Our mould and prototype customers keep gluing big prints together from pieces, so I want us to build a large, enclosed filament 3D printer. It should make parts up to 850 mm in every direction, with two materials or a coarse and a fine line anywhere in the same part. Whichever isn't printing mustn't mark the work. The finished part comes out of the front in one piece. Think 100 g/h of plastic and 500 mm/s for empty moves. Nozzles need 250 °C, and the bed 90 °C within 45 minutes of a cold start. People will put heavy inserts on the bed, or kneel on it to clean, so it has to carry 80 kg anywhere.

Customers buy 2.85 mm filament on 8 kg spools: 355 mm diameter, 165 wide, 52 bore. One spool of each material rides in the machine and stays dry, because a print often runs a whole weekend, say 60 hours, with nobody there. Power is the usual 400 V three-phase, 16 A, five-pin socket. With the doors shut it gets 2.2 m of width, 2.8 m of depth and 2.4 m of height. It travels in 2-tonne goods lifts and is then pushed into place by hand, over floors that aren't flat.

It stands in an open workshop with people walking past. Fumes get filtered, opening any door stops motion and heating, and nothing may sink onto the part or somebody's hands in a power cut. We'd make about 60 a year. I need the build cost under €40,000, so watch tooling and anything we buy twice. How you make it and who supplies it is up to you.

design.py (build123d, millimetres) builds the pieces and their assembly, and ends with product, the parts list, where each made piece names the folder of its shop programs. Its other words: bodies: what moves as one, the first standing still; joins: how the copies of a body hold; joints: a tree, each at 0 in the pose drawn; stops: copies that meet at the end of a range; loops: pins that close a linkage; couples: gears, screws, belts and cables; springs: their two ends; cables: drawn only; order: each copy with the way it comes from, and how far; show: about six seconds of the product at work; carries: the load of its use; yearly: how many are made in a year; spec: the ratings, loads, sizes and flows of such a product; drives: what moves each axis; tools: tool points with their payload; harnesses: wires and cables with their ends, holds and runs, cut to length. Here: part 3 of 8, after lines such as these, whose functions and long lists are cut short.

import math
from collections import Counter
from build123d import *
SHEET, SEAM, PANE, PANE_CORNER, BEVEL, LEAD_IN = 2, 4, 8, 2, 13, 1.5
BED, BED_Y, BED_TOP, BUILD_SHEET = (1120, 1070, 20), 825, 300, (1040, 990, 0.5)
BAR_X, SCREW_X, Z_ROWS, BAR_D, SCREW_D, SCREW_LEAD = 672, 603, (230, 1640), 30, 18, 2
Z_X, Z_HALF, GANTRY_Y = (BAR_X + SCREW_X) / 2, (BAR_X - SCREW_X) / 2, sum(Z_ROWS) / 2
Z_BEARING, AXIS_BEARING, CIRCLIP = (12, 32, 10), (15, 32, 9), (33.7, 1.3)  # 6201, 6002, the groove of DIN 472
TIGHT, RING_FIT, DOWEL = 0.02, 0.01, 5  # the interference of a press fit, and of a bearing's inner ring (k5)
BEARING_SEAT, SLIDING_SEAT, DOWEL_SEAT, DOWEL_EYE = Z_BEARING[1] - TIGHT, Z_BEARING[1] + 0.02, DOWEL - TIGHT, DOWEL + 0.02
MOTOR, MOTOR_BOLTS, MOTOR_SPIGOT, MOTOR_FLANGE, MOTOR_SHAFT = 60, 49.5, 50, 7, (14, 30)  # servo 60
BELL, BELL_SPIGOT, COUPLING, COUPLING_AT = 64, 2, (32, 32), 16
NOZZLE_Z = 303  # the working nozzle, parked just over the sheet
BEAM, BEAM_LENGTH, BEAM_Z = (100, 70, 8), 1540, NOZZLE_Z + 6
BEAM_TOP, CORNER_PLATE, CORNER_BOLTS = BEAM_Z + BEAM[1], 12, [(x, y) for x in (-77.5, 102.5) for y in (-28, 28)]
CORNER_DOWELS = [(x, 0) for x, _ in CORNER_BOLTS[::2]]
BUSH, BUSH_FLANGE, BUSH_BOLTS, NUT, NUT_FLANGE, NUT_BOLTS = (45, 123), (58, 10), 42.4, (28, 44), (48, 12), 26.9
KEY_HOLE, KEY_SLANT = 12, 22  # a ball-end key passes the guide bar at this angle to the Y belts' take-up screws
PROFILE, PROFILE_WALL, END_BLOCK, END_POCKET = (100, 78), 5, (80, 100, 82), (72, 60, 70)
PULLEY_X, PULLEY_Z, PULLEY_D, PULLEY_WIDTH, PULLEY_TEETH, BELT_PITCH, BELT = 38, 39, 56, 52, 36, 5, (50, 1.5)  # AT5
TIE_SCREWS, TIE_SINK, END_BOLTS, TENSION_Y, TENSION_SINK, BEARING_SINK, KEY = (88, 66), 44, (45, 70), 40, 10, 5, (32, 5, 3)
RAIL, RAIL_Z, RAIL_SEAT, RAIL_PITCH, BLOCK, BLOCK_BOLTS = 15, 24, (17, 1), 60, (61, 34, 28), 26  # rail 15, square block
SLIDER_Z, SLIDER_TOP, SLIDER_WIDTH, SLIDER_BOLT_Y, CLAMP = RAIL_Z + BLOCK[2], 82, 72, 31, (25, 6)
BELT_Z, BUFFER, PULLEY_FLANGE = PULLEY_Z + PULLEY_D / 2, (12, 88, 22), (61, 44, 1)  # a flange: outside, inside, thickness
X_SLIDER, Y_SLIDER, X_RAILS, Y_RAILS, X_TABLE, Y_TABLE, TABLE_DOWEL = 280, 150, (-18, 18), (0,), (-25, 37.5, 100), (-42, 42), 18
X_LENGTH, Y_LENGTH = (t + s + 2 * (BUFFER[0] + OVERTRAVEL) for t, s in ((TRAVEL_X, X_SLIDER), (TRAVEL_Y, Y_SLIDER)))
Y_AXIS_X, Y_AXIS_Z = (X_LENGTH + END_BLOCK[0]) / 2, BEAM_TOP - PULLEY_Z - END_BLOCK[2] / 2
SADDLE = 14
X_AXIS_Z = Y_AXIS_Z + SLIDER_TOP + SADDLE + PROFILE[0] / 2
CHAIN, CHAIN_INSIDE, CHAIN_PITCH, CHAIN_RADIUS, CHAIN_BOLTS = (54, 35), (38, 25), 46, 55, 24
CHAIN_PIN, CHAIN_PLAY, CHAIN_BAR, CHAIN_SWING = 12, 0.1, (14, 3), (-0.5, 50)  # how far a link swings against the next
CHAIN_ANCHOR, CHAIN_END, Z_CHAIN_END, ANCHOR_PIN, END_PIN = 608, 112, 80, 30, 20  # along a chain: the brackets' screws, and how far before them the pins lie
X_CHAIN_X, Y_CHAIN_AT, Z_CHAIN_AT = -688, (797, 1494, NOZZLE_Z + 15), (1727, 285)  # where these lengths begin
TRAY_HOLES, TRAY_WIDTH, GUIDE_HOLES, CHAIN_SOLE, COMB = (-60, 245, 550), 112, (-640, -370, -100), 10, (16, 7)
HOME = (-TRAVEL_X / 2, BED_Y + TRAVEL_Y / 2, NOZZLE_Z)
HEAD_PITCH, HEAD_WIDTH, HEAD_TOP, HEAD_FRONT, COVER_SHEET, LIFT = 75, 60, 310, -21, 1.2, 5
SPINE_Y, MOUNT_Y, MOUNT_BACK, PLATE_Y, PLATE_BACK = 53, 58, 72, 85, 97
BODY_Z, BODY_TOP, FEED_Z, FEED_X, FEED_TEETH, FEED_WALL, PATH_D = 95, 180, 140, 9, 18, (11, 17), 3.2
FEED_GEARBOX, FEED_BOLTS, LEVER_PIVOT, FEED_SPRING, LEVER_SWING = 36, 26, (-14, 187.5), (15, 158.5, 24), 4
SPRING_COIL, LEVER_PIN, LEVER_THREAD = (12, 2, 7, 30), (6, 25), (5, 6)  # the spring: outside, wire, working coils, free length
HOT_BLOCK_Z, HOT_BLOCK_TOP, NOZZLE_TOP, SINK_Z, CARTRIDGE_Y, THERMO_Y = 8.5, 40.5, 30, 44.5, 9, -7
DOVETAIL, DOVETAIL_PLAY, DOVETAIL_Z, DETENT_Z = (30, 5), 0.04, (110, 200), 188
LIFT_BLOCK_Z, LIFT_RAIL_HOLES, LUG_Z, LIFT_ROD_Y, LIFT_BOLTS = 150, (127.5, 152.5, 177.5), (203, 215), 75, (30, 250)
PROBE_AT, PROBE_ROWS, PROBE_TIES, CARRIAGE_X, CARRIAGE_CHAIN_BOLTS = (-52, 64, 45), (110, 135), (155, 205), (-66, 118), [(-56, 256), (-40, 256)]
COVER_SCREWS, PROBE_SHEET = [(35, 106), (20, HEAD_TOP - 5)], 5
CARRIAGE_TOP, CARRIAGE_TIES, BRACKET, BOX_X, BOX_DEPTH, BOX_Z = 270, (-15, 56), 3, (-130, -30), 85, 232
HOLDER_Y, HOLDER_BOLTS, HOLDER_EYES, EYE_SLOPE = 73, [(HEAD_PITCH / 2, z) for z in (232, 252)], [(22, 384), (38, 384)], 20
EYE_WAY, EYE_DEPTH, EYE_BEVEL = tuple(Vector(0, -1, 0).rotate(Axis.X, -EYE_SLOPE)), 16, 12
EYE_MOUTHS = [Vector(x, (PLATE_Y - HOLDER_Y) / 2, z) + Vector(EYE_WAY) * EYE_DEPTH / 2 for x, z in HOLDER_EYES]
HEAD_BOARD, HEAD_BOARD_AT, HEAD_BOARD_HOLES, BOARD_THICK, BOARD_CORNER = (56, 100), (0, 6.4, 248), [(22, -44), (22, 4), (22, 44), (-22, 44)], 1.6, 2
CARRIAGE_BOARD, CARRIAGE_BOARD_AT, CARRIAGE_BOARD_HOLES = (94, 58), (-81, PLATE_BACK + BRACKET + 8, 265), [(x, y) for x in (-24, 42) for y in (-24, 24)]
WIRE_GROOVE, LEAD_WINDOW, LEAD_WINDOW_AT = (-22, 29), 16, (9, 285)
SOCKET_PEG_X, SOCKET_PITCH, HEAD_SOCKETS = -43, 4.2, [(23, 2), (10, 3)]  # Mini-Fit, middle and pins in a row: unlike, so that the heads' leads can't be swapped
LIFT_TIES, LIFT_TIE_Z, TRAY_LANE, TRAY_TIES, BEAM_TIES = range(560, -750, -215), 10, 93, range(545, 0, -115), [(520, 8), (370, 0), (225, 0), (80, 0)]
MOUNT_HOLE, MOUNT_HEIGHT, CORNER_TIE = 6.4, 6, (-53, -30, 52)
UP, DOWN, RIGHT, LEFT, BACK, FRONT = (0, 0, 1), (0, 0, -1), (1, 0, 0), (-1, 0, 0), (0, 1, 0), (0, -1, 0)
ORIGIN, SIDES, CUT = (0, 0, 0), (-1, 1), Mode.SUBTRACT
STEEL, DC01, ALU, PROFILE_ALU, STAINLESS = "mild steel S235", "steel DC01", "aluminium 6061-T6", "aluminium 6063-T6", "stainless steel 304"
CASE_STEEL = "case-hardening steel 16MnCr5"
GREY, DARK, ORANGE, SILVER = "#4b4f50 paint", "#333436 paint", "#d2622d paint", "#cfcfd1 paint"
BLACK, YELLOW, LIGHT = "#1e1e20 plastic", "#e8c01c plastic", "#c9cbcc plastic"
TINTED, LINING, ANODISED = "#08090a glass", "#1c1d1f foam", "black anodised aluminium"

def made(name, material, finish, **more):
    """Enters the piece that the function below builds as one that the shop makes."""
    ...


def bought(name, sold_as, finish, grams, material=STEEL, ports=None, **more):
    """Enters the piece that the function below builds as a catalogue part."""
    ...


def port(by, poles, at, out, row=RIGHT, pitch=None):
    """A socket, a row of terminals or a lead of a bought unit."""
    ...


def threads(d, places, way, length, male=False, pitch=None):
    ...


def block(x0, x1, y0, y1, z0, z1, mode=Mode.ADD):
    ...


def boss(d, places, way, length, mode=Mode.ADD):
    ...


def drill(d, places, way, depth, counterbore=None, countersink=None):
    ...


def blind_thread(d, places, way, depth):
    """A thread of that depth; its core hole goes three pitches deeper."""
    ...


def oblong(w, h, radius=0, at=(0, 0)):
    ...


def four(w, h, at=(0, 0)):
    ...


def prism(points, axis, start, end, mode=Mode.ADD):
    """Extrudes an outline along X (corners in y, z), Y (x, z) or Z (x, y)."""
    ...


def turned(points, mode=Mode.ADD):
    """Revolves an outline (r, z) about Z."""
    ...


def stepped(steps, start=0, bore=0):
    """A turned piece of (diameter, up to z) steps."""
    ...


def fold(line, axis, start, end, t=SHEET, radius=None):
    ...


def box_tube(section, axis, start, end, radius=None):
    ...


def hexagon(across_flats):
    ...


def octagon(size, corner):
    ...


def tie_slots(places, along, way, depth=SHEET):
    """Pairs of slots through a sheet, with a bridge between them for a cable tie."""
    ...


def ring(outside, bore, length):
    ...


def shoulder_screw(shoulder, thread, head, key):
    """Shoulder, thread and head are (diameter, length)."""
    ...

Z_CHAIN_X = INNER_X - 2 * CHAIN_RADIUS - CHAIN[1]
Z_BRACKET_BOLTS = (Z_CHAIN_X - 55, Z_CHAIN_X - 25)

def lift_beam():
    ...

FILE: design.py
@made("Front lift beam", PROFILE_ALU, "aluminium")
def make_front_lift_beam():
    socket, z = BEAM[0] / 2 + TENSION_SINK - 4, Y_AXIS_Z + PULLEY_Z - BEAM_Z - BEAM[1] / 2
    with BuildPart() as p:
        lift_beam()
        for way in (BACK, FRONT):  # for the key that tensions the Y belts
            inward = (socket - way[1] * (BEAM[0] - BEAM[2]) / 2) * math.tan(math.radians(KEY_SLANT))
            drill(KEY_HOLE, [(i * (Y_AXIS_X + j * TENSION_Y - round(inward)), 0, z) for i in SIDES for j in SIDES], way, BEAM[0])
    return p.part


@made("Rear lift beam", PROFILE_ALU, "aluminium")
def make_rear_lift_beam():
    with BuildPart() as p:
        lift_beam()
        drill(6, [(x, 0) for x in Z_BRACKET_BOLTS], BACK, BEAM[0])
        drill(MOUNT_HOLE, [(x, 0, LIFT_TIE_Z) for x in LIFT_TIES], BACK, BEAM[0])
    return p.part


@bought("Beam plug", "ribbed tube insert 100 x 70", LIGHT, 35, "LDPE")
def make_beam_plug():
    w, h, wall = BEAM
    with BuildPart() as p:
        prism(oblong(w, h, 3), "Z", 0, 4)
        box_tube((w - 2 * wall, h - 2 * wall, 2), "Z", -14, 0, 3)
    return p.part


CORNER_TAB_BOLTS = four(END_BOLTS[1], END_BOLTS[0], (Y_AXIS_X - Z_X, (BEAM[0] + END_BLOCK[0]) / 2))


@made("Corner plate", ALU, "aluminium")
def make_corner_plate():
    """Joins a lift beam to a Y axis, and carries bushing and nut."""
    t, y, end, tab = CORNER_PLATE / 2, BEAM[0] / 2, BEAM_LENGTH / 2 - Z_X, Y_AXIS_X - Z_X - PROFILE[0] / 2
    with BuildPart() as p:
        prism([(-92, 8 - y, 6), (end - 15, 8 - y, 6), (end - 15, y + END_BLOCK[0] - 4, 6), (tab, y + END_BLOCK[0] - 4, 6), (tab, y - 8, 8), (-92, y - 8, 6)], "Z", -t, t)
        for d, places in ((BUSH[0] + 0.02, [(Z_HALF, 0)]), (NUT[0] + 0.5, [(-Z_HALF, 0)]), (9, CORNER_BOLTS), (DOWEL_SEAT, CORNER_DOWELS), (6.6, CORNER_TAB_BOLTS),
                          (6, four(BUSH_BOLTS, BUSH_BOLTS, (Z_HALF, 0))), (5, four(NUT_BOLTS, NUT_BOLTS, (-Z_HALF, 0)))):
            drill(d, [(*at, -t) for at in places], UP, CORNER_PLATE)
    return p.part


# ======== Belt axes: one profile serves X (two rails) and Y (one rail)

def rail_holes(length):
    count = int((length - 60) // RAIL_PITCH) + 1
    return [(k - (count - 1) / 2) * RAIL_PITCH for k in range(count)]


def beam_section():
    """The extrusion's outline, and the channel in which the belt returns."""
    w, h, slot = PROFILE[0] / 2, PROFILE[1], SLIDER_WIDTH / 2 + 1
    half = [(w, 0, 2), (w, h, 2), (slot, h, 1), (slot, h - 12, 1), (w - PROFILE_WALL, h - 12, 2), (w - PROFILE_WALL, RAIL_Z + RAIL_SEAT[1], 2)]
    return half + [(-y, z, r) for y, z, r in half[::-1]], oblong(76, 11, 2, (0, 10.5))


def axis_profile(length, rails):
    for section, mode in zip(beam_section(), (Mode.ADD, CUT)):
        prism(section, "X", -length / 2, length / 2, mode)
    for y in rails:  # a rail lies against one shoulder of its milled seat
        block(-length, length, y - RAIL / 2, y - RAIL / 2 + RAIL_SEAT[0], RAIL_Z, RAIL_Z + RAIL, CUT)
    for s in SIDES:
        blind_thread(5, [(s * length / 2, y, z) for y, z in four(*TIE_SCREWS, (0, PULLEY_Z))], (-s, 0, 0), 16)
    drill(4, [(x, y, RAIL_Z) for x in rail_holes(length) for y in rails], DOWN, 9)


@made("X beam", PROFILE_ALU, "aluminium")
def make_x_beam():
    with BuildPart() as p:
        axis_profile(X_LENGTH, X_RAILS)
        drill(6, [(X_CHAIN_X + CHAIN_ANCHOR, PROFILE[0] / 2, PULLEY_Z + s * CHAIN_BOLTS / 2) for s in SIDES], FRONT, 6)
        blind_thread(5, [(x, TIE_SCREWS[0] / 2) for x in GUIDE_HOLES], UP, 10)
        drill(MOUNT_HOLE, [(x, PROFILE[0] / 2, PULLEY_Z - v) for x, v in BEAM_TIES], FRONT, PROFILE_WALL)
    return p.part


@made("Left Y beam", PROFILE_ALU, "aluminium")
def make_left_y_beam():
    with BuildPart() as p:
        axis_profile(Y_LENGTH, Y_RAILS)
    return p.part


@made("Right Y beam", PROFILE_ALU, "aluminium")
def make_right_y_beam():
    with BuildPart() as p:
        axis_profile(Y_LENGTH, Y_RAILS)
        drill(5, [(x, -PROFILE[0] / 2, PULLEY_Z) for x in TRAY_HOLES], BACK, 6)
    return p.part


def rail_section(play=0):
    half = [(7.5, 0), (7.5, 5), (5, 7.5), (5, 9.5), (7.5, 11.5), (7.5, 14), (6.5, RAIL + play)]
    return [(y + play, z) for y, z in half] + [(-y - play, z) for y, z in half[::-1]]


def guide_rail(length):
    holes = rail_holes(length)
    with BuildPart() as p:
        prism(rail_section(), "X", -length / 2 + 10, length / 2 - 10)
        drill(4.5, [(x, 0, RAIL) for x in holes], DOWN, RAIL, (7.5, 5.3))
    return p.part


@bought("X rail", "profile rail 15 x 1310", "steel", 1900)
def make_x_rail():
    return guide_rail(X_LENGTH)


@bought("Y rail", "profile rail 15 x 1130", "steel", 1640)
def make_y_rail():
    return guide_rail(Y_LENGTH)


BLOCK_HOLES = [(x, y, BLOCK[2]) for x, y in four(BLOCK_BOLTS, BLOCK_BOLTS)]


@bought("Rail block", "square block for profile rail 15, with wipers and oil reservoirs", "steel", 180, threads=threads(4, BLOCK_HOLES, DOWN, 6))
def make_rail_block():
    l, w, h = BLOCK
    with BuildPart() as p:
        block(-20, 20, -w / 2, w / 2, 4.3, h)
        block(-l / 2, l / 2, 0.5 - w / 2, w / 2 - 0.5, 4.3, h - 4)
        prism(rail_section(0.03), "X", -l, l, CUT)
        drill(4, BLOCK_HOLES, DOWN, 6)
    return p.part


def block_places(length, rails):
    return [(s * (length / 2 - 40), y) for s in SIDES for y in rails]


BELT_GRIP, BELT_TOOTH = 0.3, (3, 1.2)  # the clamps bear on the belt that far before they bottom


def belt_teeth(length):
    return [s * (length / 2 - BELT_PITCH * k) for s in SIDES for k in range(1, 5)]


def slider(length, rails, table):
    """Rides on the blocks; the belt's ends lie in its toothed groove under two clamps."""
    w, top, bed = SLIDER_WIDTH / 2, SLIDER_TOP - SLIDER_Z, BELT_Z - SLIDER_Z
    with BuildPart() as p:
        block(-length / 2, length / 2, -w, w, 0, bed + BELT[1] - BELT_GRIP)
        block(CLAMP[0] + 1 - length / 2, length / 2 - CLAMP[0] - 1, -w, w, 0, top)
        block(-length, length, -BELT[0] / 2 - 0.5, BELT[0] / 2 + 0.5, bed, top, CUT)
        for x in belt_teeth(length):
            prism(oblong(BELT_TOOTH[0] + 0.2, BELT[0] + 1, BELT_TOOTH[0] / 2, (x, 0)), "Z", bed - BELT_TOOTH[1], bed, CUT)
        drill(4.5, [(x, y, top) for at in block_places(length, rails) for x, y in four(BLOCK_BOLTS, BLOCK_BOLTS, at)], DOWN, top, (7.5, top - 7))
        blind_thread(5, [(x, s * SLIDER_BOLT_Y, top) for x in table for s in SIDES], DOWN, 12)
        blind_thread(5, [(*at, bed + BELT[1]) for at in four(length - 16, 2 * SLIDER_BOLT_Y)], DOWN, 12)
        drill(DOWEL_SEAT, [(TABLE_DOWEL, s * SLIDER_BOLT_Y, top) for s in SIDES], DOWN, top)
    return p.part


@made("X slider", ALU, "aluminium")
def make_x_slider():
    return slider(X_SLIDER, X_RAILS, X_TABLE)


@made("Y slider", ALU, "aluminium")
def make_y_slider():
    return slider(Y_SLIDER, Y_RAILS, Y_TABLE)


@made("Belt clamp", ALU, "aluminium")
def make_belt_clamp():
    with BuildPart() as p:
        prism(oblong(CLAMP[0], SLIDER_WIDTH, 2, (8 - CLAMP[0] / 2, 0)), "Z", 0, CLAMP[1])
        drill(5.5, [(0, s * SLIDER_BOLT_Y) for s in SIDES], UP, CLAMP[1])
    return p.part


def belt(length):
    with BuildPart() as p:
        with BuildSketch(Plane.XZ):
            SlotCenterToCenter(length + 2 * PULLEY_X, PULLEY_D + 2 * BELT[1])
            SlotCenterToCenter(length + 2 * PULLEY_X, PULLEY_D, mode=CUT)
        extrude(amount=BELT[0] / 2, both=True)
    return p.part


@bought("X belt", "toothed belt AT5, 50 wide, steel cords, 3000 long", "black rubber", 500, "rubber PU")
def make_x_belt():
    return belt(X_LENGTH)


@bought("Y belt", "toothed belt AT5, 50 wide, steel cords, 2640 long", "black rubber", 440, "rubber PU")
def make_y_belt():
    return belt(Y_LENGTH)


def end_block():
    """From the profile's end along +X, with the pulley's axis at z = 0."""
    l, w, h = END_BLOCK
    prism(oblong(w, h, 2), "X", 0, l)
    prism(oblong(END_POCKET[1], END_POCKET[2], 10.5), "X", 0, END_POCKET[0], CUT)
    drill(5.5, [(l, y, z) for y, z in four(*TIE_SCREWS)], LEFT, l, (9.5, TIE_SINK))
    for s in SIDES:
        blind_thread(6, [(x, y, s * h / 2) for x, y in four(*END_BOLTS, (l / 2, 0))], (0, 0, -s), 12)


@made("Drive end block", ALU, "aluminium")
def make_drive_end_block():
    w = END_BLOCK[1] / 2
    with BuildPart() as p:
        end_block()
        drill(BEARING_SEAT, [(PULLEY_X, w)], FRONT, 2 * w)
        for s in SIDES:
            drill(CIRCLIP[0], [(PULLEY_X, s * (w - BEARING_SINK))], (0, s, 0), CIRCLIP[1])
        blind_thread(5, [(x, w, z) for x, z in four(MOTOR_BOLTS, MOTOR_BOLTS, (PULLEY_X, 0))], FRONT, 11)
    return p.part


@made("Idler end block", ALU, "aluminium")
def make_idler_end_block():
    with BuildPart() as p:
        end_block()
        with BuildSketch(Plane.XZ), Locations((PULLEY_X - 1, 0)):
            SlotCenterToCenter(8, AXIS_BEARING[0] + 0.1)  # take-up
        extrude(amount=END_BLOCK[1], both=True, mode=CUT)
        drill(6.6, [(END_BLOCK[0], s * TENSION_Y) for s in SIDES], LEFT, END_BLOCK[0] - PULLEY_X, (11, TENSION_SINK))
    return p.part


def pulley():
    with BuildSketch(mode=Mode.PRIVATE) as teeth:
        Circle(PULLEY_D / 2)
        with PolarLocations(PULLEY_D / 2, PULLEY_TEETH, 180 / PULLEY_TEETH):
            Polygon((-1.1, -1.3), (0.2, -1.9), (0.2, 1.9), (-1.1, 1.3), align=None, mode=CUT)
    extrude(teeth.sketch, PULLEY_WIDTH / 2, both=True)
    outside, inside, t = PULLEY_FLANGE
    for z in (-PULLEY_WIDTH / 2 - t, PULLEY_WIDTH / 2):  # the flanges keep the belt on its track
        stepped([(outside, z + t)], z, inside)


@bought("Drive pulley", "flanged toothed pulley AT5, 36 teeth, bore 15 with keyway", "aluminium", 300, ALU)
def make_drive_pulley():
    with BuildPart() as p:
        pulley()
        Hole(AXIS_BEARING[0] / 2 + TIGHT)
        block(0, 9.8, -2.5, 2.5, -PULLEY_WIDTH, PULLEY_WIDTH, CUT)  # DIN 6885
    return p.part


@bought("Idler pulley", "flanged toothed idler pulley AT5, 36 teeth, for two 6002 bearings", "aluminium", 230, ALU)
def make_idler_pulley():
    with BuildPart() as p:
        pulley()
        for s in SIDES:
            drill(27, [(0, 0, s * PULLEY_WIDTH / 2)], (0, 0, -s), PULLEY_WIDTH / 2, (BEARING_SEAT, AXIS_BEARING[2]))
    return p.part


def key_shape(mode):
    with BuildSketch(Plane.YZ.offset(AXIS_BEARING[0] / 2 - KEY[2]), mode=Mode.PRIVATE) as key:
        SlotOverall(*KEY[:2], rotation=90)
    extrude(key.sketch, KEY[1], mode=mode)


@bought("Key", "parallel key DIN 6885 A 5 x 5 x 32", "steel", 6, "steel C45")
def make_key():
    with BuildPart() as p:
        key_shape(Mode.ADD)
    return p.part


JOURNAL, SHAFT_END = AXIS_BEARING[0] + RING_FIT, END_BLOCK[1] / 2 + 29
IDLER_JOURNAL = AXIS_BEARING[0] - 0.01  # g6


def shaft_end(stub, journal):
    """(diameter, z) from the tip to the journal: a plain end, or one with a stub for a coupling."""
    w, d = END_BLOCK[1] / 2, MOTOR_SHAFT[0]
    return [(d - 2, SHAFT_END), (d, SHAFT_END - 1), (d, w), (journal, w - 2)] if stub else [(d, w - 1), (journal, w - 3)]


def pulley_shaft(*stubs, journal=JOURNAL):
    low, high = ([(d / 2, s * z) for d, z in shaft_end(stub, journal)] for s, stub in zip(SIDES, stubs))
    turned([(0, low[0][1]), *low, *high[::-1], (0, high[0][1])])


def drive_shaft(both_ends):
    with BuildPart() as p:
        pulley_shaft(both_ends, True)
        key_shape(CUT)
    return p.part


@made("Drive shaft", "steel C45", "steel")
def make_drive_shaft():
    return drive_shaft(False)


@made("Through shaft", "steel C45", "steel")
def make_through_shaft():
    return drive_shaft(True)


@bought("Cross shaft", "tubular connecting shaft 30 x 1242 with 14 stubs", "aluminium", 950, ALU)
def make_cross_shaft():
    end = Y_AXIS_X - END_BLOCK[1] / 2 - BELL + MOTOR_SHAFT[1]
    with BuildPart() as p:
        stepped([(MOTOR_SHAFT[0], 25 - end), (30, end - 25), (MOTOR_SHAFT[0], end)], -end)
    return p.part


@made("Idler axle", "steel C45", "steel")
def make_idler_axle():
    """Stands still, and slides through both bearings by hand; the take-up screws keep it in."""
    with BuildPart() as p:
        pulley_shaft(False, False, journal=IDLER_JOURNAL)
        drill(6, [(10, 0, s * TENSION_Y) for s in SIDES], LEFT, 20)
    return p.part


SHAFT_SPACER = (END_BLOCK[1] - PULLEY_WIDTH) / 2 - BEARING_SINK - AXIS_BEARING[2]


@made("Shaft spacer", "free-cutting steel 11SMnPb30", "steel")
def make_shaft_spacer():
    return ring(20, AXIS_BEARING[0] + 0.1, SHAFT_SPACER)


@made("Idler spacer", "free-cutting steel 11SMnPb30", "steel")
def make_idler_spacer():
    return ring(20, AXIS_BEARING[0] + 0.1, (END_POCKET[1] - PULLEY_WIDTH) / 2 - 0.1)


@made("Axis buffer", "rubber PU", "black rubber")
def make_axis_buffer():
    with BuildPart() as p:
        prism(oblong(BUFFER[1], BUFFER[2], 3), "X", -BUFFER[0], 0)
    return p.part


SADDLE_Y = GANTRY_Y - BED_Y  # the Y sliders ride this far behind the nozzles
SADDLE_WALL = PLATE_BACK + SLIDER_TOP - PULLEY_Z + END_BLOCK[2] / 2 - SADDLE_Y
SADDLE_BOLTS = four(*END_BOLTS, (0, SADDLE + END_BLOCK[1] / 2))


@made("Saddle", ALU, "aluminium")
def make_saddle():
    wall, top = SADDLE_WALL, SADDLE + END_BLOCK[1] - 2
    with BuildPart() as p:
        prism([(-52, 0), (wall + 15, 0), (wall + 15, top), (wall, top), (wall, SADDLE, 1.5), (-52, SADDLE)], "X", -END_BLOCK[0] / 2, END_BLOCK[0] / 2)
        drill(5.5, [(s * SLIDER_BOLT_Y, y, SADDLE) for s in SIDES for y in Y_TABLE], DOWN, SADDLE, (10, 6))
        drill(DOWEL_EYE, [(s * SLIDER_BOLT_Y, TABLE_DOWEL) for s in SIDES], UP, SADDLE)
        drill(6.6, [(x, wall, z) for x, z in SADDLE_BOLTS], BACK, 15)
    return p.part


# ======== Energy chains

ENERGY_CHAIN = "energy chain 38 x 25 inside, pitch 46, R 55, with end brackets"
CHAIN_SEAT, LINK_HEIGHT, CHAIN_SPLIT = CHAIN_RADIUS + CHAIN[1] / 2, CHAIN[1] - 1, (CHAIN[0] + CHAIN_INSIDE[0]) / 4


def comb(x, z):
    """The tongues of an end bracket, to which the cables are tied."""
    length, height = COMB
    block(x - 2, x + 1, -18, 18, z, z + height)
    for y in (-14, 0, 14):
        block(x, x + length, y - 4, y + 4, z + height - 3, z + height)


def chain_cheeks(start, end, pin=None, eye=None):
    """Two side plates along X. Round a pin they keep their inner half, and round an eye their outer half."""
    inner, outer, r = CHAIN_INSIDE[0] / 2, CHAIN[0] / 2, LINK_HEIGHT / 2
    relief = LINK_HEIGHT / math.cos(math.radians(CHAIN_SWING[1] / 2)) + 1
    for s in SIDES:
        way = (0, s, 0)
        block(start, end, s * inner, s * outer, -r, r)
        boss(LINK_HEIGHT, [(x, s * inner) for x in (pin, eye) if x is not None], way, outer - inner)
        if pin is not None:
            drill(relief, [(pin, s * (CHAIN_SPLIT - CHAIN_PLAY))], way, outer - inner)
            boss(CHAIN_PIN, [(pin, s * inner)], way, outer - inner - 1)
        if eye is not None:
            drill(relief, [(eye, s * inner)], way, CHAIN_SPLIT + CHAIN_PLAY - inner)
            drill(CHAIN_PIN + 2 * CHAIN_PLAY, [(eye, s * inner)], way, outer - inner)


def chain_foot(start, end):
    """The sole of an end bracket, with its screws on x = 0."""
    sole = -CHAIN[1] / 2
    block(start, end, -CHAIN_SPLIT, CHAIN_SPLIT, sole, sole + 4)
    comb(end, sole)
    drill(6.6, [(0, s * CHAIN_BOLTS / 2, sole) for s in SIDES], UP, 4)


@bought("Chain link", ENERGY_CHAIN, BLACK, 38, "PA6-GF30")
def make_chain_link():
    width, t = CHAIN_BAR
    with BuildPart() as p:
        chain_cheeks(0, CHAIN_PITCH, pin=0, eye=CHAIN_PITCH)
        with Locations(*[(CHAIN_PITCH / 2, 0, s * (CHAIN_INSIDE[1] + t) / 2) for s in SIDES]):
            Box(width, CHAIN_INSIDE[0], t)
    return p.part


@bought("Chain anchor", ENERGY_CHAIN, BLACK, 30, "PA6-GF30")
def make_chain_anchor():
    with BuildPart() as p:
        chain_foot(-10, CHAIN_SOLE)
        chain_cheeks(-ANCHOR_PIN, 0, eye=-ANCHOR_PIN)
    return p.part


@bought("Chain end", ENERGY_CHAIN, BLACK, 25, "PA6-GF30")
def make_chain_end():
    with BuildPart() as p:
        chain_foot(-10, CHAIN_SOLE)
        chain_cheeks(-END_PIN, 4, pin=-END_PIN)
    return p.part

@made("X chain guide", STAINLESS, "stainless steel")
def make_x_chain_guide():
    with BuildPart() as p:
        fold([(0, -8), (0, 36), (12, 48)][::-1], "X", GUIDE_HOLES[0] - 20, GUIDE_HOLES[-1] + 20)
        drill(5.5, [(x, 0, 0) for x in GUIDE_HOLES], BACK, SHEET)
    return p.part


X_CHAIN_SEAT = X_AXIS_Z + PROFILE[0] / 2 + 2 * CHAIN_RADIUS - NOZZLE_Z
X_CHAIN_Y = PLATE_BACK + SLIDER_TOP - PULLEY_Z


BOX_SCREWS = [(x, BOX_DEPTH - 9) for x in (BOX_X[0] + 12, BOX_X[1] - 12)]


@made("X chain bracket", STAINLESS, "stainless steel")
def make_x_chain_bracket():
    """Its leg carries the carriage board, its roof the end of the chain."""
    with BuildPart() as p:
        fold([(BOX_DEPTH, X_CHAIN_SEAT), (0, X_CHAIN_SEAT), (0, BOX_Z)], "X", *BOX_X, BRACKET)
        drill(5, [(x, 0, z) for x, z in CARRIAGE_CHAIN_BOLTS], BACK, BRACKET)
        drill(3, [(x, 0, z) for x, _, z in board_places(CARRIAGE_BOARD_AT, CARRIAGE_BOARD_HOLES)], BACK, BRACKET)
        drill(4.5, [(x, y, X_CHAIN_SEAT) for x, y in BOX_SCREWS], DOWN, BRACKET)
        drill(6, [(X_CHAIN_X + CHAIN_END - HOME[0], X_CHAIN_Y - PLATE_BACK + s * CHAIN_BOLTS / 2, X_CHAIN_SEAT) for s in SIDES], DOWN, BRACKET)
    return p.part


@made("Board cover", "galvanised steel DX51D", "zinc steel")
def make_board_cover():
    top = X_CHAIN_SEAT - BRACKET
    with BuildPart() as p:
        fold([(22, BOX_Z + 4), (BOX_DEPTH, BOX_Z + 4), (BOX_DEPTH, top), (BOX_DEPTH - 20, top)], "X", *BOX_X, COVER_SHEET)
        drill(5.4, [(x, y, top) for x, y in BOX_SCREWS], DOWN, COVER_SHEET)
    return p.part


TRAY_X = Y_AXIS_X + PROFILE[0] / 2


@made("Y chain tray", DC01, DARK)
def make_y_chain_tray():
    with BuildPart() as p:
        fold([(0, 32), (0, 0), (TRAY_WIDTH, 0), (TRAY_WIDTH, -12)], "Y", TRAY_HOLES[0] - 35, TRAY_HOLES[-1] + 35)
        tie_slots([(TRAY_LANE, y, 0) for y in TRAY_TIES], BACK, UP)
        drill(5.5, [(0, y, Y_AXIS_Z + PULLEY_Z - Y_CHAIN_AT[2] + SHEET) for y in TRAY_HOLES], RIGHT, SHEET)
        drill(8.7, [(Y_CHAIN_AT[0] - TRAY_X + s * CHAIN_BOLTS / 2, Y_CHAIN_AT[1] - CHAIN_ANCHOR - GANTRY_Y) for s in SIDES], UP, SHEET)
    return p.part


END_FACE_Y = HOME[1] + X_CHAIN_Y - END_BLOCK[2] / 2


@made("Y chain bracket", STAINLESS, "stainless steel")
def make_y_chain_bracket():
    seat = Y_CHAIN_AT[2] + 2 * CHAIN_RADIUS - X_AXIS_Z
    with BuildPart() as p:
        fold([(0, -44), (0, seat), (-60, seat)], "X", -32, 120, BRACKET)
        drill(6.6, [(s * END_BOLTS[0] / 2, 0, -END_BOLTS[1] / 2) for s in SIDES], FRONT, BRACKET)
        drill(6, [(Y_CHAIN_AT[0] - Y_AXIS_X + s * CHAIN_BOLTS / 2, Y_CHAIN_AT[1] - CHAIN_END - END_FACE_Y, seat) for s in SIDES], DOWN, BRACKET)
    return p.part


@made("Cable bracket", STAINLESS, "stainless steel")
def make_cable_bracket():
    """Holds the cables between the X motor and the carriage's end of travel."""
    x, y, top = CORNER_TIE
    with BuildPart() as p:
        fold([(0, END_BOLTS[1] / 2 - 9), (0, top), (y - 14, top)], "X", -32, 32, BRACKET)
        prism([(x - 13, y - 14, 3), (0, y - 14), (0, y + 14), (x - 13, y + 14, 3)], "Z", top - BRACKET, top)
        tie_slots([CORNER_TIE], BACK, DOWN, BRACKET)
        drill(6.6, [(s * END_BOLTS[0] / 2, 0, END_BOLTS[1] / 2) for s in SIDES], FRONT, BRACKET)
    return p.part


@made("Z chain bracket", STAINLESS, "stainless steel")
def make_z_chain_bracket():
    top, y = Z_CHAIN_AT[1] + Z_CHAIN_END - BEAM_Z - BEAM[1] / 2, Z_CHAIN_AT[0] - Z_ROWS[1] - BEAM[0] / 2
    with BuildPart() as p:
        fold([(-70, 0), (0, 0), (0, y + CHAIN[0] / 2)], "Z", -20, top + 8, BRACKET)
        drill(6.6, [(x - Z_CHAIN_X, 0) for x in Z_BRACKET_BOLTS], BACK, BRACKET)
        drill(6, [(0, y + s * CHAIN_BOLTS / 2, top) for s in SIDES], LEFT, BRACKET)
    return p.part


# ======== Carriage: a plate with two lifts and the bed probe

PLATE_BOLTS = [(x, X_AXIS_Z - NOZZLE_Z + s * SLIDER_BOLT_Y) for x in X_TABLE for s in SIDES]


@made("Carriage plate", ALU, "aluminium")
def make_carriage_plate():
    t, (x0, x1) = PLATE_BACK - PLATE_Y, CARRIAGE_X
    with BuildPart() as p:
        prism([(x0, BODY_Z, 4), (x1, BODY_Z, 4), (x1, CARRIAGE_TOP, 12), (x0, CARRIAGE_TOP, 4)], "Y", 0, t)
        drill(5.5, [(x, 0, z) for x, z in PLATE_BOLTS + CARRIAGE_CHAIN_BOLTS], BACK, t)
        drill(5.5, [(x, 0, CARRIAGE_TOP - 7) for x in CARRIAGE_TIES] + [(x0 + 7, 0, z) for z in PROBE_TIES], BACK, t)  # for cable ties
        drill(DOWEL_EYE, [(TABLE_DOWEL, 0, z) for _, z in PLATE_BOLTS[:2]], BACK, t)
        drill(5, [(x, 0, z) for x, z in HOLDER_BOLTS + [(PROBE_AT[0], z) for z in PROBE_ROWS]], BACK, t)
        for x in (0, HEAD_PITCH):
            drill(3, [(x, 0, z) for z in LIFT_RAIL_HOLES] + [(x + s * LIFT_BOLTS[0] / 2, 0, LIFT_BOLTS[1]) for s in SIDES], BACK, t)
            drill(DOWEL_SEAT, [(x, 0, LUG_Z[0] - DOWEL / 2)], BACK, t)  # the working head rests on this pin
    return p.part


@made("Tube holder", ALU, "aluminium")
def make_tube_holder():
    """Guides both feed tubes over the heads; they are a push fit in its eyes, which slope with the arch that stiff filament needs."""
    (x, foot), ((left, z), (right, _)) = HOLDER_BOLTS[0], HOLDER_EYES
    with BuildPart() as p:
        prism([(x - 10, foot - 10, 3), (x + 10, foot - 10, 3), (x + 10, z - 30, 12), (right + 11, z - 11, 6), (right + 11, z + 9, 4), (left - 11, z + 9, 4), (left - 11, z - 11, 4),
               (x - 10, z - 30, 12)], "Y", 0, PLATE_Y - HOLDER_Y)
        drill(5.5, [(u, 0, v) for u, v in HOLDER_BOLTS], BACK, PLATE_Y)
        prism([(0, z + 9 - EYE_BEVEL), (EYE_BEVEL * math.tan(math.radians(EYE_SLOPE)), z + 9), (0, z + 9)], "X", left - 11, right + 11, CUT)  # square to the eyes
        drill(6, EYE_MOUTHS, -Vector(EYE_WAY), EYE_DEPTH)
    return p.part


def bare_board(size, holes, pegs=()):
    with BuildPart() as p:
        prism(oblong(*size, BOARD_CORNER), "Z", 0, BOARD_THICK)
        drill(3.2, holes, UP, BOARD_THICK)
        if pegs:
            drill(3, pegs, UP, BOARD_THICK)
    return p.part


def board_places(at, points):
    """Points of a board that stands upright with its parts to the back."""
    return [(at[0] - x, at[1], at[2] + y) for x, y in points]


@made("Carriage board", "FR4", "green plastic")
def make_carriage_board():
    """A CAN node that drives both lifts, reads the bed probe, and hands supply and bus on to the heads."""
    (narrow, _), (wide, _) = HEAD_SOCKETS
    return bare_board(CARRIAGE_BOARD, CARRIAGE_BOARD_HOLES, [(SOCKET_PEG_X, y) for y in (narrow, wide - SOCKET_PITCH, wide + SOCKET_PITCH)])


def standoff(length, stud):
    with BuildPart() as p:
        prism(hexagon(5.5), "Z", 0, length)
        boss(3, [ORIGIN], DOWN, stud)
        drill(3, [(0, 0, length)], DOWN, 6)
    return p.part


@bought("Short standoff", "hexagon standoff M3 x 8, male and female", "nickel", 2, "brass C360", threads=threads(3, [ORIGIN], DOWN, 3, True) + threads(3, [(0, 0, 8)], DOWN, 6))
def make_short_standoff():
    return standoff(CARRIAGE_BOARD_AT[1] - PLATE_BACK - BRACKET, BRACKET)


@bought("Long standoff", "hexagon standoff M3 x 45, male and female", "nickel", 10, "brass C360", threads=threads(3, [ORIGIN], DOWN, 5, True) + threads(3, [(0, 0, 45)], DOWN, 6))
def make_long_standoff():
    return standoff(SPINE_Y - HEAD_BOARD_AT[1] - BOARD_THICK, MOUNT_Y - SPINE_Y)


MINI_GUIDE = "miniature profile rail 12 x 70 with long block"
LIFT_BLOCK_HOLES = [(x, MOUNT_BACK - PLATE_Y, z) for x, z in four(20, 20)]


@bought("Lift rail", MINI_GUIDE, "steel", 45)
def make_lift_rail():
    with BuildPart() as p:
        block(-6, 6, -8, 0, -35, 35)
        drill(2, [(s * 6, -5.5, -35) for s in SIDES], UP, 70)
        drill(3.5, [(0, -8, z - LIFT_RAIL_HOLES[1]) for z in LIFT_RAIL_HOLES], BACK, 8, (6, 4.5))
    return p.part


@bought("Lift block", MINI_GUIDE, "steel", 54, threads=threads(3, LIFT_BLOCK_HOLES, BACK, 4))
def make_lift_block():
    with BuildPart() as p:
        block(-13.5, 13.5, MOUNT_BACK - PLATE_Y, -3, -22.5, 22.5)
        block(-6.03, 6.03, -8.03, 0, -23, 23, CUT)
        boss(1.94, [(s * 6, -5.5, -22.5) for s in SIDES], UP, 45)
        drill(3, LIFT_BLOCK_HOLES, BACK, 4)
    return p.part


LIFT_ACTUATOR = "captive linear actuator 20 mm with DC motor, 24 V 4 W, 45 N, with position sensor"


@bought("Lift actuator", LIFT_ACTUATOR, "#2a2a2c paint", 80, ALU, ports={"lead": port("lead", 5, (-4, 3, LIFT + 50), UP)})
def make_lift_actuator():
    back = PLATE_Y - LIFT_ROD_Y
    with BuildPart() as p:
        prism(octagon(2 * back, 2), "Z", LIFT, LIFT + 50)
        block(-19, 19, back - 3, back, LIFT_BOLTS[1] - LUG_Z[1] - 6, LIFT_BOLTS[1] - LUG_Z[1] + 6)
        drill(3.4, [(s * LIFT_BOLTS[0] / 2, back, LIFT_BOLTS[1] - LUG_Z[1]) for s in SIDES], FRONT, 3)
        drill(6.06, [ORIGIN], UP, 32)
    return p.part


@bought("Lift rod", LIFT_ACTUATOR, "stainless steel", 8, STAINLESS, threads=threads(4, [ORIGIN], DOWN, 8, True))
def make_lift_rod():
    with BuildPart() as p:
        stepped([(4, 0), (6, 25)], -8)
    return p.part


def dovetail(play=0):
    neck, depth = DOVETAIL[0] / 2 + play, DOVETAIL[1] + 2 * play
    tip = neck + depth / math.tan(math.radians(60))
    return [(-neck, 0), (neck, 0), (tip, depth), (-tip, depth)]


@made("Head mount", ALU, ANODISED)
def make_head_mount():
    t, w = MOUNT_BACK - MOUNT_Y, HEAD_WIDTH / 2
    with BuildPart() as p:
        prism([(0, 98), (t, 98), (t, LUG_Z[0]), (t + 10, LUG_Z[0]), (t + 10, LUG_Z[1]), (0, LUG_Z[1])], "X", -w, w)
        prism(dovetail(DOVETAIL_PLAY), "Z", 98, LUG_Z[1], CUT)
        drill(3.4, [(x, 0, z + LIFT_BLOCK_Z) for x, _, z in LIFT_BLOCK_HOLES], BACK, t, (6, 9))
        drill(DOWEL_SEAT, [(0, 0, DOVETAIL_Z[0] - DOWEL / 2)], BACK, t)
        drill(6, [(0, 0, DETENT_Z)], BACK, t)
        drill(4, [(0, LIFT_ROD_Y - MOUNT_Y, LUG_Z[1])], DOWN, LUG_Z[1] - LUG_Z[0])
    return p.part


@bought("Ball plunger", "spring ball plunger M6 x 12, with a locking patch", "stainless steel", 2, STAINLESS, threads=threads(6, [ORIGIN], DOWN, 12, True))
def make_ball_plunger():
    with BuildPart() as p:
        stepped([(6, 0)], -12)
        with Locations((0, 0, -0.9)):
            Sphere(1.75)
    return p.part


@made("Probe bracket", STAINLESS, "stainless steel")
def make_probe_bracket():
    with BuildPart() as p:
        fold([(-14, 0), (PLATE_Y - PROBE_AT[1], 0), (PLATE_Y - PROBE_AT[1], PROBE_ROWS[1] + 10 - PROBE_AT[2])], "X", -13, 13, PROBE_SHEET)
        drill(12.5, [ORIGIN], UP, PROBE_SHEET)
        drill(5.5, [(0, 0, z - PROBE_AT[2]) for z in PROBE_ROWS], BACK, 30)
    return p.part


@bought("Bed probe", "inductive distance sensor M12, 24 V", "stainless steel", 30, STAINLESS, threads=threads(12, [(0, 0, 6)], UP, 50, True, 1),
        ports={"lead": port("lead", 3, (0, 0, 64), UP)})
def make_bed_probe():
    with BuildPart() as p:
        stepped([(10.5, 6), (12, 56), (10, 64)])
    return p.part


@bought("Sensor nut", "sensor nut M12x1, 17 across flats", "stainless steel", 4, STAINLESS, threads=threads(12, [ORIGIN], UP, 4, pitch=1))
def make_sensor_nut():
    with BuildPart() as p:
        prism(hexagon(17), "Z", 0, 4)
        drill(12, [ORIGIN], UP, 4)
    return p.part


# ======== Print head: many pieces stand as they do over the tip of the nozzle, the others at origins of their own

SPINE_BOLTS = [(s * 20, z) for s in SIDES for _, z in COVER_SCREWS]
SHROUD_BOLTS, SINK_SCREW_Z, FEED_FRONT, TUBE_SEAT = [(s * 22, 0) for s in SIDES], BODY_Z + 7, -14, 10


@made("Feed body", ALU, ANODISED)
def make_feed_body():
    w, (front, back), reach = HEAD_WIDTH / 2, FEED_WALL, FEED_TEETH / 2 + 2
    with BuildPart() as p:
        prism([(FEED_FRONT, BODY_Z), (SPINE_Y, BODY_Z), (SPINE_Y, 118), (back, 118), (back, LEVER_PIVOT[1] + 7), (front, LEVER_PIVOT[1] + 7), (front, BODY_TOP), (FEED_FRONT, BODY_TOP), (FEED_FRONT, FEED_Z + reach),
               (front, FEED_Z + reach), (front, FEED_Z - reach), (FEED_FRONT, FEED_Z - reach)], "X", -w, w)
        prism([(-w - 5, 114), (-20, 114, 5.5), (-20, FEED_Z), (-17, FEED_Z), (-17, BODY_TOP), (-w - 5, BODY_TOP)], "Y", FEED_FRONT, front, CUT)  # room for the lever
        block(-w, WIRE_GROOVE[0], front, WIRE_GROOVE[1], BODY_Z, HEAD_TOP, CUT)  # the wires of the hot end and the fans
        drill(PATH_D, [(0, 0, BODY_TOP)], DOWN, BODY_TOP - BODY_Z, (6.1, TUBE_SEAT))
        drill(12.02, [(0, 0, BODY_Z)], UP, 12.2)
        drill(4, [(0, 0, SINK_SCREW_Z)], FRONT, 20)
        drill(9, [(FEED_X, front, FEED_Z)], BACK, back - front)
        blind_thread(3, [(x, back, z) for x, z in four(FEED_BOLTS, FEED_BOLTS, (FEED_X, FEED_Z))], FRONT, 7)
        drill(LEVER_THREAD[0], [(LEVER_PIVOT[0], front, LEVER_PIVOT[1])], BACK, back - front)
        drill(SPRING_COIL[0] + 0.5, [(FEED_SPRING[0], 0, FEED_SPRING[1])], UP, FEED_SPRING[2])
        blind_thread(3, [(x, y, BODY_Z) for x, y in SHROUD_BOLTS], UP, 8)
        blind_thread(4, [(x, SPINE_Y, z) for x, z in SPINE_BOLTS if z < FEED_Z], FRONT, 8)
        for s in SIDES:
            blind_thread(3, [(s * w, *COVER_SCREWS[0])], (-s, 0, 0), 6)
    return p.part


@made("Head spine", ALU, ANODISED)
def make_head_spine():
    t = MOUNT_Y - SPINE_Y
    with BuildPart() as p:
        block(-HEAD_WIDTH / 2, HEAD_WIDTH / 2, -t, 0, BODY_Z, HEAD_TOP)
        prism(dovetail(), "Z", *DOVETAIL_Z)
        drill(4.5, [(x, 0, z) for x, z in SPINE_BOLTS], FRONT, t, countersink=8.96)
        drill(3, [(0, DOVETAIL[1], DETENT_Z)], FRONT, 2)
        drill(3, [(x, 0, z) for x, _, z in board_places(HEAD_BOARD_AT, HEAD_BOARD_HOLES)], FRONT, t)
        drill(LEAD_WINDOW, [(LEAD_WINDOW_AT[0], 0, LEAD_WINDOW_AT[1])], FRONT, t)
    return p.part


@made("Head cap", ALU, "aluminium", threads=threads(10, [ORIGIN], DOWN, 10, pitch=1))
def make_head_cap():
    w = HEAD_WIDTH / 2
    with BuildPart() as p:
        prism([(-w, HEAD_FRONT, 2), (w, HEAD_FRONT, 2), (w, SPINE_Y), (-w, SPINE_Y)], "Z", -10, 0)
        drill(10, [ORIGIN], DOWN, 10)
        blind_thread(4, [(x, SPINE_Y, z - HEAD_TOP) for x, z in SPINE_BOLTS if z > FEED_Z], FRONT, 8)
        for s in SIDES:
            blind_thread(3, [(s * w, COVER_SCREWS[1][0], COVER_SCREWS[1][1] - HEAD_TOP)], (-s, 0, 0), 6)
    return p.part


@made("Head board", "FR4", "green plastic")
def make_head_board():
    """A CAN node that drives the feed motor, the heater and the fans, and reads encoder and temperature."""
    return bare_board(HEAD_BOARD, HEAD_BOARD_HOLES)


@made("Head cover", STAINLESS, "stainless steel")
def make_head_cover():
    w, front = HEAD_WIDTH / 2 + COVER_SHEET, HEAD_FRONT - COVER_SHEET
    with BuildPart() as p:
        fold([(-w, SPINE_Y), (-w, front), (w, front), (w, SPINE_Y)], "Z", BODY_Z - 5, HEAD_TOP, COVER_SHEET)
        with BuildSketch(Plane.XZ), Locations((0, HEAD_TOP - 37)), GridLocations(0, 12, 1, 3):
            SlotOverall(44, 5)
        extrude(amount=-front, mode=CUT)
        prism(oblong(60, 54, 5, (-w, FEED_Z + 3)), "Y", front, FEED_WALL[0] + 2, CUT)  # opens on the feed wheels and the lever
        drill(3.4, [(-w, y, z) for y, z in COVER_SCREWS], RIGHT, 2 * w)
    return p.part


FEED_SERVO = "DC servo gear motor 36, 24 V 40 W, with encoder and 20:1 right-angle gearbox, 1.5 N m"


@bought("Feed motor", FEED_SERVO, "#2a2a2c paint", 520, ALU, ports={"lead": port("lead", 6, (-10, 24, 121), UP, BACK)})
def make_feed_motor():
    a = FEED_GEARBOX
    with BuildPart() as p:
        prism(oblong(a, a, 2), "Y", 0, a - 1)
        boss(a - 2, [(0, a / 2 - 0.5, a / 2 - 2)], UP, 105)
        drill(3.4, [(x, a - 1, z) for x, z in four(FEED_BOLTS, FEED_BOLTS)], FRONT, a, (6, 6))
        drill(8.06, [ORIGIN], BACK, 20.2)
    return p.part


@bought("Feed motor shaft", FEED_SERVO, "steel", 25)
def make_feed_motor_shaft():
    with BuildPart() as p:
        boss(8, [(0, 20)], FRONT, 49)
        block(3.5, 5, -29, -18, -4, 4, CUT)
    return p.part


def spur_gear(module, teeth, z0, z1):
    """Involute teeth of 20 degrees, with a tenth of a module of backlash."""
    pitch = module * teeth / 2
    base, root, tip = pitch * math.cos(math.radians(20)), pitch - 1.25 * module, pitch + module

    def flank(r, k, side):
        roll = lambda radius: math.tan(a := math.acos(min(base / radius, 1))) - a
        angle = 2 * math.pi * k / teeth + side * ((math.pi / 2 - BACKLASH) / teeth + roll(pitch) - roll(r))
        return r * math.cos(angle), r * math.sin(angle)

    with BuildSketch(Plane.XY.offset(z0), mode=Mode.PRIVATE) as wheel:
        with BuildLine():
            for k in range(teeth):
                for s in SIDES:
                    Line(flank(root, k, s), flank(base, k, s))
                    ThreePointArc(*[flank(r, k, s) for r in (base, pitch + 0.2 * module, tip)])
                Line(flank(tip, k, -1), flank(tip, k, 1))
                Line(flank(root, k, 1), flank(root, k + 1, -1))
        make_face()
    extrude(wheel.sketch, z1 - z0)


GRIP_TEETH, BACKLASH, WHEEL_BORE, WHEEL_HUB, GEAR_SEAT, GEAR_WIDTH, HUB_END = (0.4, 37), 0.1, 8, 13.5, 11, 5, -12


def wheel_steps():
    """A blank as (diameter, up to z): hub, toothed band, seat of the gear."""
    module, teeth = GRIP_TEETH
    return [(WHEEL_HUB, -3), (module * (teeth + 2), GEAR_WIDTH), (GEAR_SEAT + TIGHT, 2 * GEAR_WIDTH)]


def feed_wheel(bore, start):
    """Fine hardened teeth bite into the filament. Z runs to the back of the head."""
    hub, (_, shoulder), seat = wheel_steps()
    stepped([(hub[0], shoulder), seat], start)
    spur_gear(*GRIP_TEETH, hub[1], shoulder)
    drill(bore, [(0, 0, start)], UP, seat[1] - start)


@made("Driven feed wheel", CASE_STEEL, "blackened steel")
def make_driven_feed_wheel():
    with BuildPart() as p:
        feed_wheel(WHEEL_BORE + 0.02, HUB_END)
        drill(3, [(0, 0, -8)], RIGHT, 9)
    return p.part


@made("Idle feed wheel", CASE_STEEL, "blackened steel")
def make_idle_feed_wheel():
    with BuildPart() as p:
        feed_wheel(WHEEL_BORE, -GEAR_WIDTH)
    return p.part


@bought("Wheel bush", "oil-soaked sintered bronze bush 5 x 8 x 15", "bronze", 3, "bronze CuSn12")
def make_wheel_bush():
    return ring(WHEEL_BORE + 1.5 * TIGHT, DOWEL + 0.04, 3 * GEAR_WIDTH)


@made("Feed gear", CASE_STEEL, "blackened steel")
def make_feed_gear():
    with BuildPart() as p:
        spur_gear(1, FEED_TEETH, 0, GEAR_WIDTH)
        drill(GEAR_SEAT, [ORIGIN], UP, GEAR_WIDTH)
    return p.part


@made("Feed lever", ALU, ANODISED)
def make_feed_lever():
    x, z = LEVER_PIVOT
    with BuildPart() as p:
        prism([(-28, 121, 2), (-20, 121), (-20, z - 5, 4.5), (22, z - 5), (22, z + 5, 2), (-28, z + 5, 6)], "Y", FEED_FRONT + 0.1, FEED_WALL[0] - 0.1)
        arm = [(-24, 11), (-20, 11), (-20, 6, 4.5), (-3, 6, 5)]
        prism([(u, FEED_Z + s * v, *r) for s in SIDES for u, v, *r in arm[::-s]], "Y", FEED_FRONT + 0.1, -GEAR_WIDTH - 0.2)
        drill(9, [(0, 0, z - 5)], UP, 10)  # the guide tube passes here
        drill(LEVER_PIN[0] + 0.04, [(x, FEED_FRONT, z)], BACK, 30)
        drill(DOWEL_SEAT, [(-FEED_X, FEED_FRONT, FEED_Z)], BACK, 10)
    return p.part


@bought("Lever screw", "shoulder screw 6 x 25, M5 x 6, with a locking patch", "blackened steel", 9, threads=threads(LEVER_THREAD[0], [(0, 0, -LEVER_PIN[1])], DOWN, LEVER_THREAD[1], True))
def make_lever_screw():
    return shoulder_screw(LEVER_PIN, LEVER_THREAD, (10, 4.5), 3)


@made("Feed spring", "spring steel", "steel")
def make_feed_spring():
    """Presses with 140 N, which the lever turns into 85 N on the filament."""
    outside, wire, _, _ = SPRING_COIL
    return ring(outside, outside - 2 * wire, FEED_SPRING[2])


SINK, FINS, BREAK_THREAD = (26, 12), (10, 1.5, 3), 12
BREAK_STEPS = [(6, HOT_BLOCK_TOP), (4.7, SINK_Z), (8, SINK_Z + BREAK_THREAD), (6.4, SINK_Z + BREAK_THREAD + 4)]  # its nose seats in the sink


@made("Heat sink", ALU, "aluminium", threads=threads(8, [(0, 0, SINK_Z)], UP, BREAK_THREAD))
def make_heat_sink():
    (d, core), (count, fin, gap) = SINK, FINS
    fins = [step for k in range(count) for step in ((d, SINK_Z + (fin + gap) * k + fin), (core, SINK_Z + (fin + gap) * (k + 1)))]
    with BuildPart() as p:
        stepped([*fins, (d, BODY_Z), (core, BODY_Z + core)], SINK_Z, PATH_D)
        blind_thread(8, [(0, 0, SINK_Z)], UP, BREAK_THREAD)
    return p.part


@made("Heat break", "titanium grade 5", "steel", threads=threads(6, [(0, 0, NOZZLE_TOP)], UP, HOT_BLOCK_TOP - NOZZLE_TOP, True) + threads(8, [(0, 0, SINK_Z)], UP, BREAK_THREAD, True))
def make_heat_break():
    with BuildPart() as p:
        stepped(BREAK_STEPS, NOZZLE_TOP, PATH_D)
    return p.part


HOT_BLOCK = (16, 26)
HOT_BLOCK_SCREWS = [(HOT_BLOCK[0] / 2, y, NOZZLE_TOP) for y in (CARTRIDGE_Y, THERMO_Y)]


@made("Heater block", "copper", "nickel", threads=threads(6, [(0, 0, HOT_BLOCK_Z)], UP, HOT_BLOCK_TOP - HOT_BLOCK_Z))
def make_heater_block():
    with BuildPart() as p:
        prism(oblong(*HOT_BLOCK, 2, (0, 2)), "Z", HOT_BLOCK_Z, HOT_BLOCK_TOP)
        for d, y in ((6, 0), (6.05, CARTRIDGE_Y), (3.05, THERMO_Y)):
            drill(d, [(0, y)], UP, HOT_BLOCK_TOP)
        drill(3, HOT_BLOCK_SCREWS, LEFT, HOT_BLOCK[0])
    return p.part


@bought("Heater cartridge", "cartridge heater 6 x 30, 24 V 80 W, leads at a right angle", "stainless steel", 6, STAINLESS, ports={"lead": port("lead", 2, (-3, 0, 29), LEFT, BACK)})
def make_heater_cartridge():
    return ring(6, 0, 30)


@bought("Hot end sensor", "Pt1000 cartridge sensor 3 x 15, leads at a right angle", "stainless steel", 1, STAINLESS, ports={"lead": port("lead", 2, (-1.5, 0, 14), LEFT, BACK)})
def make_hot_end_sensor():
    return ring(3, 0, 15)


NOZZLE_HEX, NOZZLE_CONE, NOZZLE_NECK, ORIFICES, ORIFICE_LAND = 8, (7, 3), (4.6, 1.5), (0.6, 1), 2


def nozzle(orifice):
    """M6; it seals against the end of the heat break."""
    (cone, height), (neck, relief) = NOZZLE_CONE, NOZZLE_NECK
    with BuildPart() as p:
        turned([(0, 0), (orifice / 2 + 0.5, 0), (cone / 2, height), (0, height)])
        prism(hexagon(NOZZLE_HEX), "Z", height, HOT_BLOCK_Z - relief)
        stepped([(neck, HOT_BLOCK_Z), (6, NOZZLE_TOP)], height)
        turned([(0, 0), (orifice / 2, 0), (orifice / 2, ORIFICE_LAND), (PATH_D / 2, ORIFICE_LAND + 0.3 * (PATH_D - orifice)), (PATH_D / 2, NOZZLE_TOP), (0, NOZZLE_TOP)], CUT)
    return p.part


NOZZLE_THREAD = threads(6, [(0, 0, HOT_BLOCK_Z)], UP, NOZZLE_TOP - HOT_BLOCK_Z, True)


@made("Fine nozzle", CASE_STEEL, "blackened steel", threads=NOZZLE_THREAD)
def make_fine_nozzle():
    return nozzle(ORIFICES[0])


@made("Coarse nozzle", CASE_STEEL, "blackened steel", threads=NOZZLE_THREAD)
def make_coarse_nozzle():
    return nozzle(ORIFICES[1])


SINK_FAN_Z, SHROUD_BACK, BLOWER_Z, BLOWER_LEAD, FAN_BOSS = 69, 26, 42.5, (-17, 0, 9), (7, 6.5)
SINK_FAN_SCREWS, BLOWER_SCREWS = [(s * 16, s * 16) for s in SIDES], [(s * 19, 19) for s in SIDES]


@made("Hot end shroud", "PEEK", BLACK)
def make_hot_end_shroud():
    """Leads the rear fan's air through the heat sink and out at the sides, and the blower's air to the nozzle."""
    w, wall, seat = HEAD_WIDTH / 2 - 0.3, 3, BLOWER_Z - 22.5
    with BuildPart() as p:
        prism([(-w, HEAD_FRONT + 0.3, 4), (w, HEAD_FRONT + 0.3, 4), (w, SHROUD_BACK, 4), (-w, SHROUD_BACK, 4)], "Z", 4, BODY_Z)
        prism([(-w, HEAD_FRONT - 14, 6), (w, HEAD_FRONT - 14, 6), (w, 0), (-w, 0)], "Z", 4, seat)
        block(wall - w, w - wall, HEAD_FRONT + 5, SHROUD_BACK - 5, 4, BODY_Z - wall, CUT)
        prism([(HEAD_FRONT - 10, seat), (HEAD_FRONT - 10, 7, 4), (HEAD_FRONT + 6, 5.5), (HEAD_FRONT + 6, 9), (HEAD_FRONT - 1, 13), (HEAD_FRONT - 1, seat)], "X", -15, 15, CUT)
        drill(33, [(0, 1, BODY_Z)], DOWN, wall)
        block(-w, WIRE_GROOVE[0] + 2, FEED_WALL[0], SHROUD_BACK, BODY_Z - 12, BODY_Z, CUT)
        drill(10, [(BLOWER_LEAD[0], HEAD_FRONT, BLOWER_Z + BLOWER_LEAD[2])], BACK, 5)
        drill(3.4, [(x, y, BODY_Z) for x, y in SHROUD_BOLTS], DOWN, wall)
        drill(37, [(0, SHROUD_BACK, SINK_FAN_Z)], FRONT, 5)
        for places, way in (([(x, SHROUD_BACK, SINK_FAN_Z + z) for x, z in SINK_FAN_SCREWS], FRONT), ([(x, HEAD_FRONT + 0.3, BLOWER_Z + z) for x, z in BLOWER_SCREWS], BACK)):
            boss(FAN_BOSS[0], places, way, FAN_BOSS[1])
            drill(2.3, places, way, FAN_BOSS[1])
        with BuildSketch(Plane.YZ), Locations((0, 60)), GridLocations(0, 7, 1, 8):
            SlotOverall(24, 3.5)
        extrude(amount=HEAD_WIDTH, both=True, mode=CUT)
    return p.part
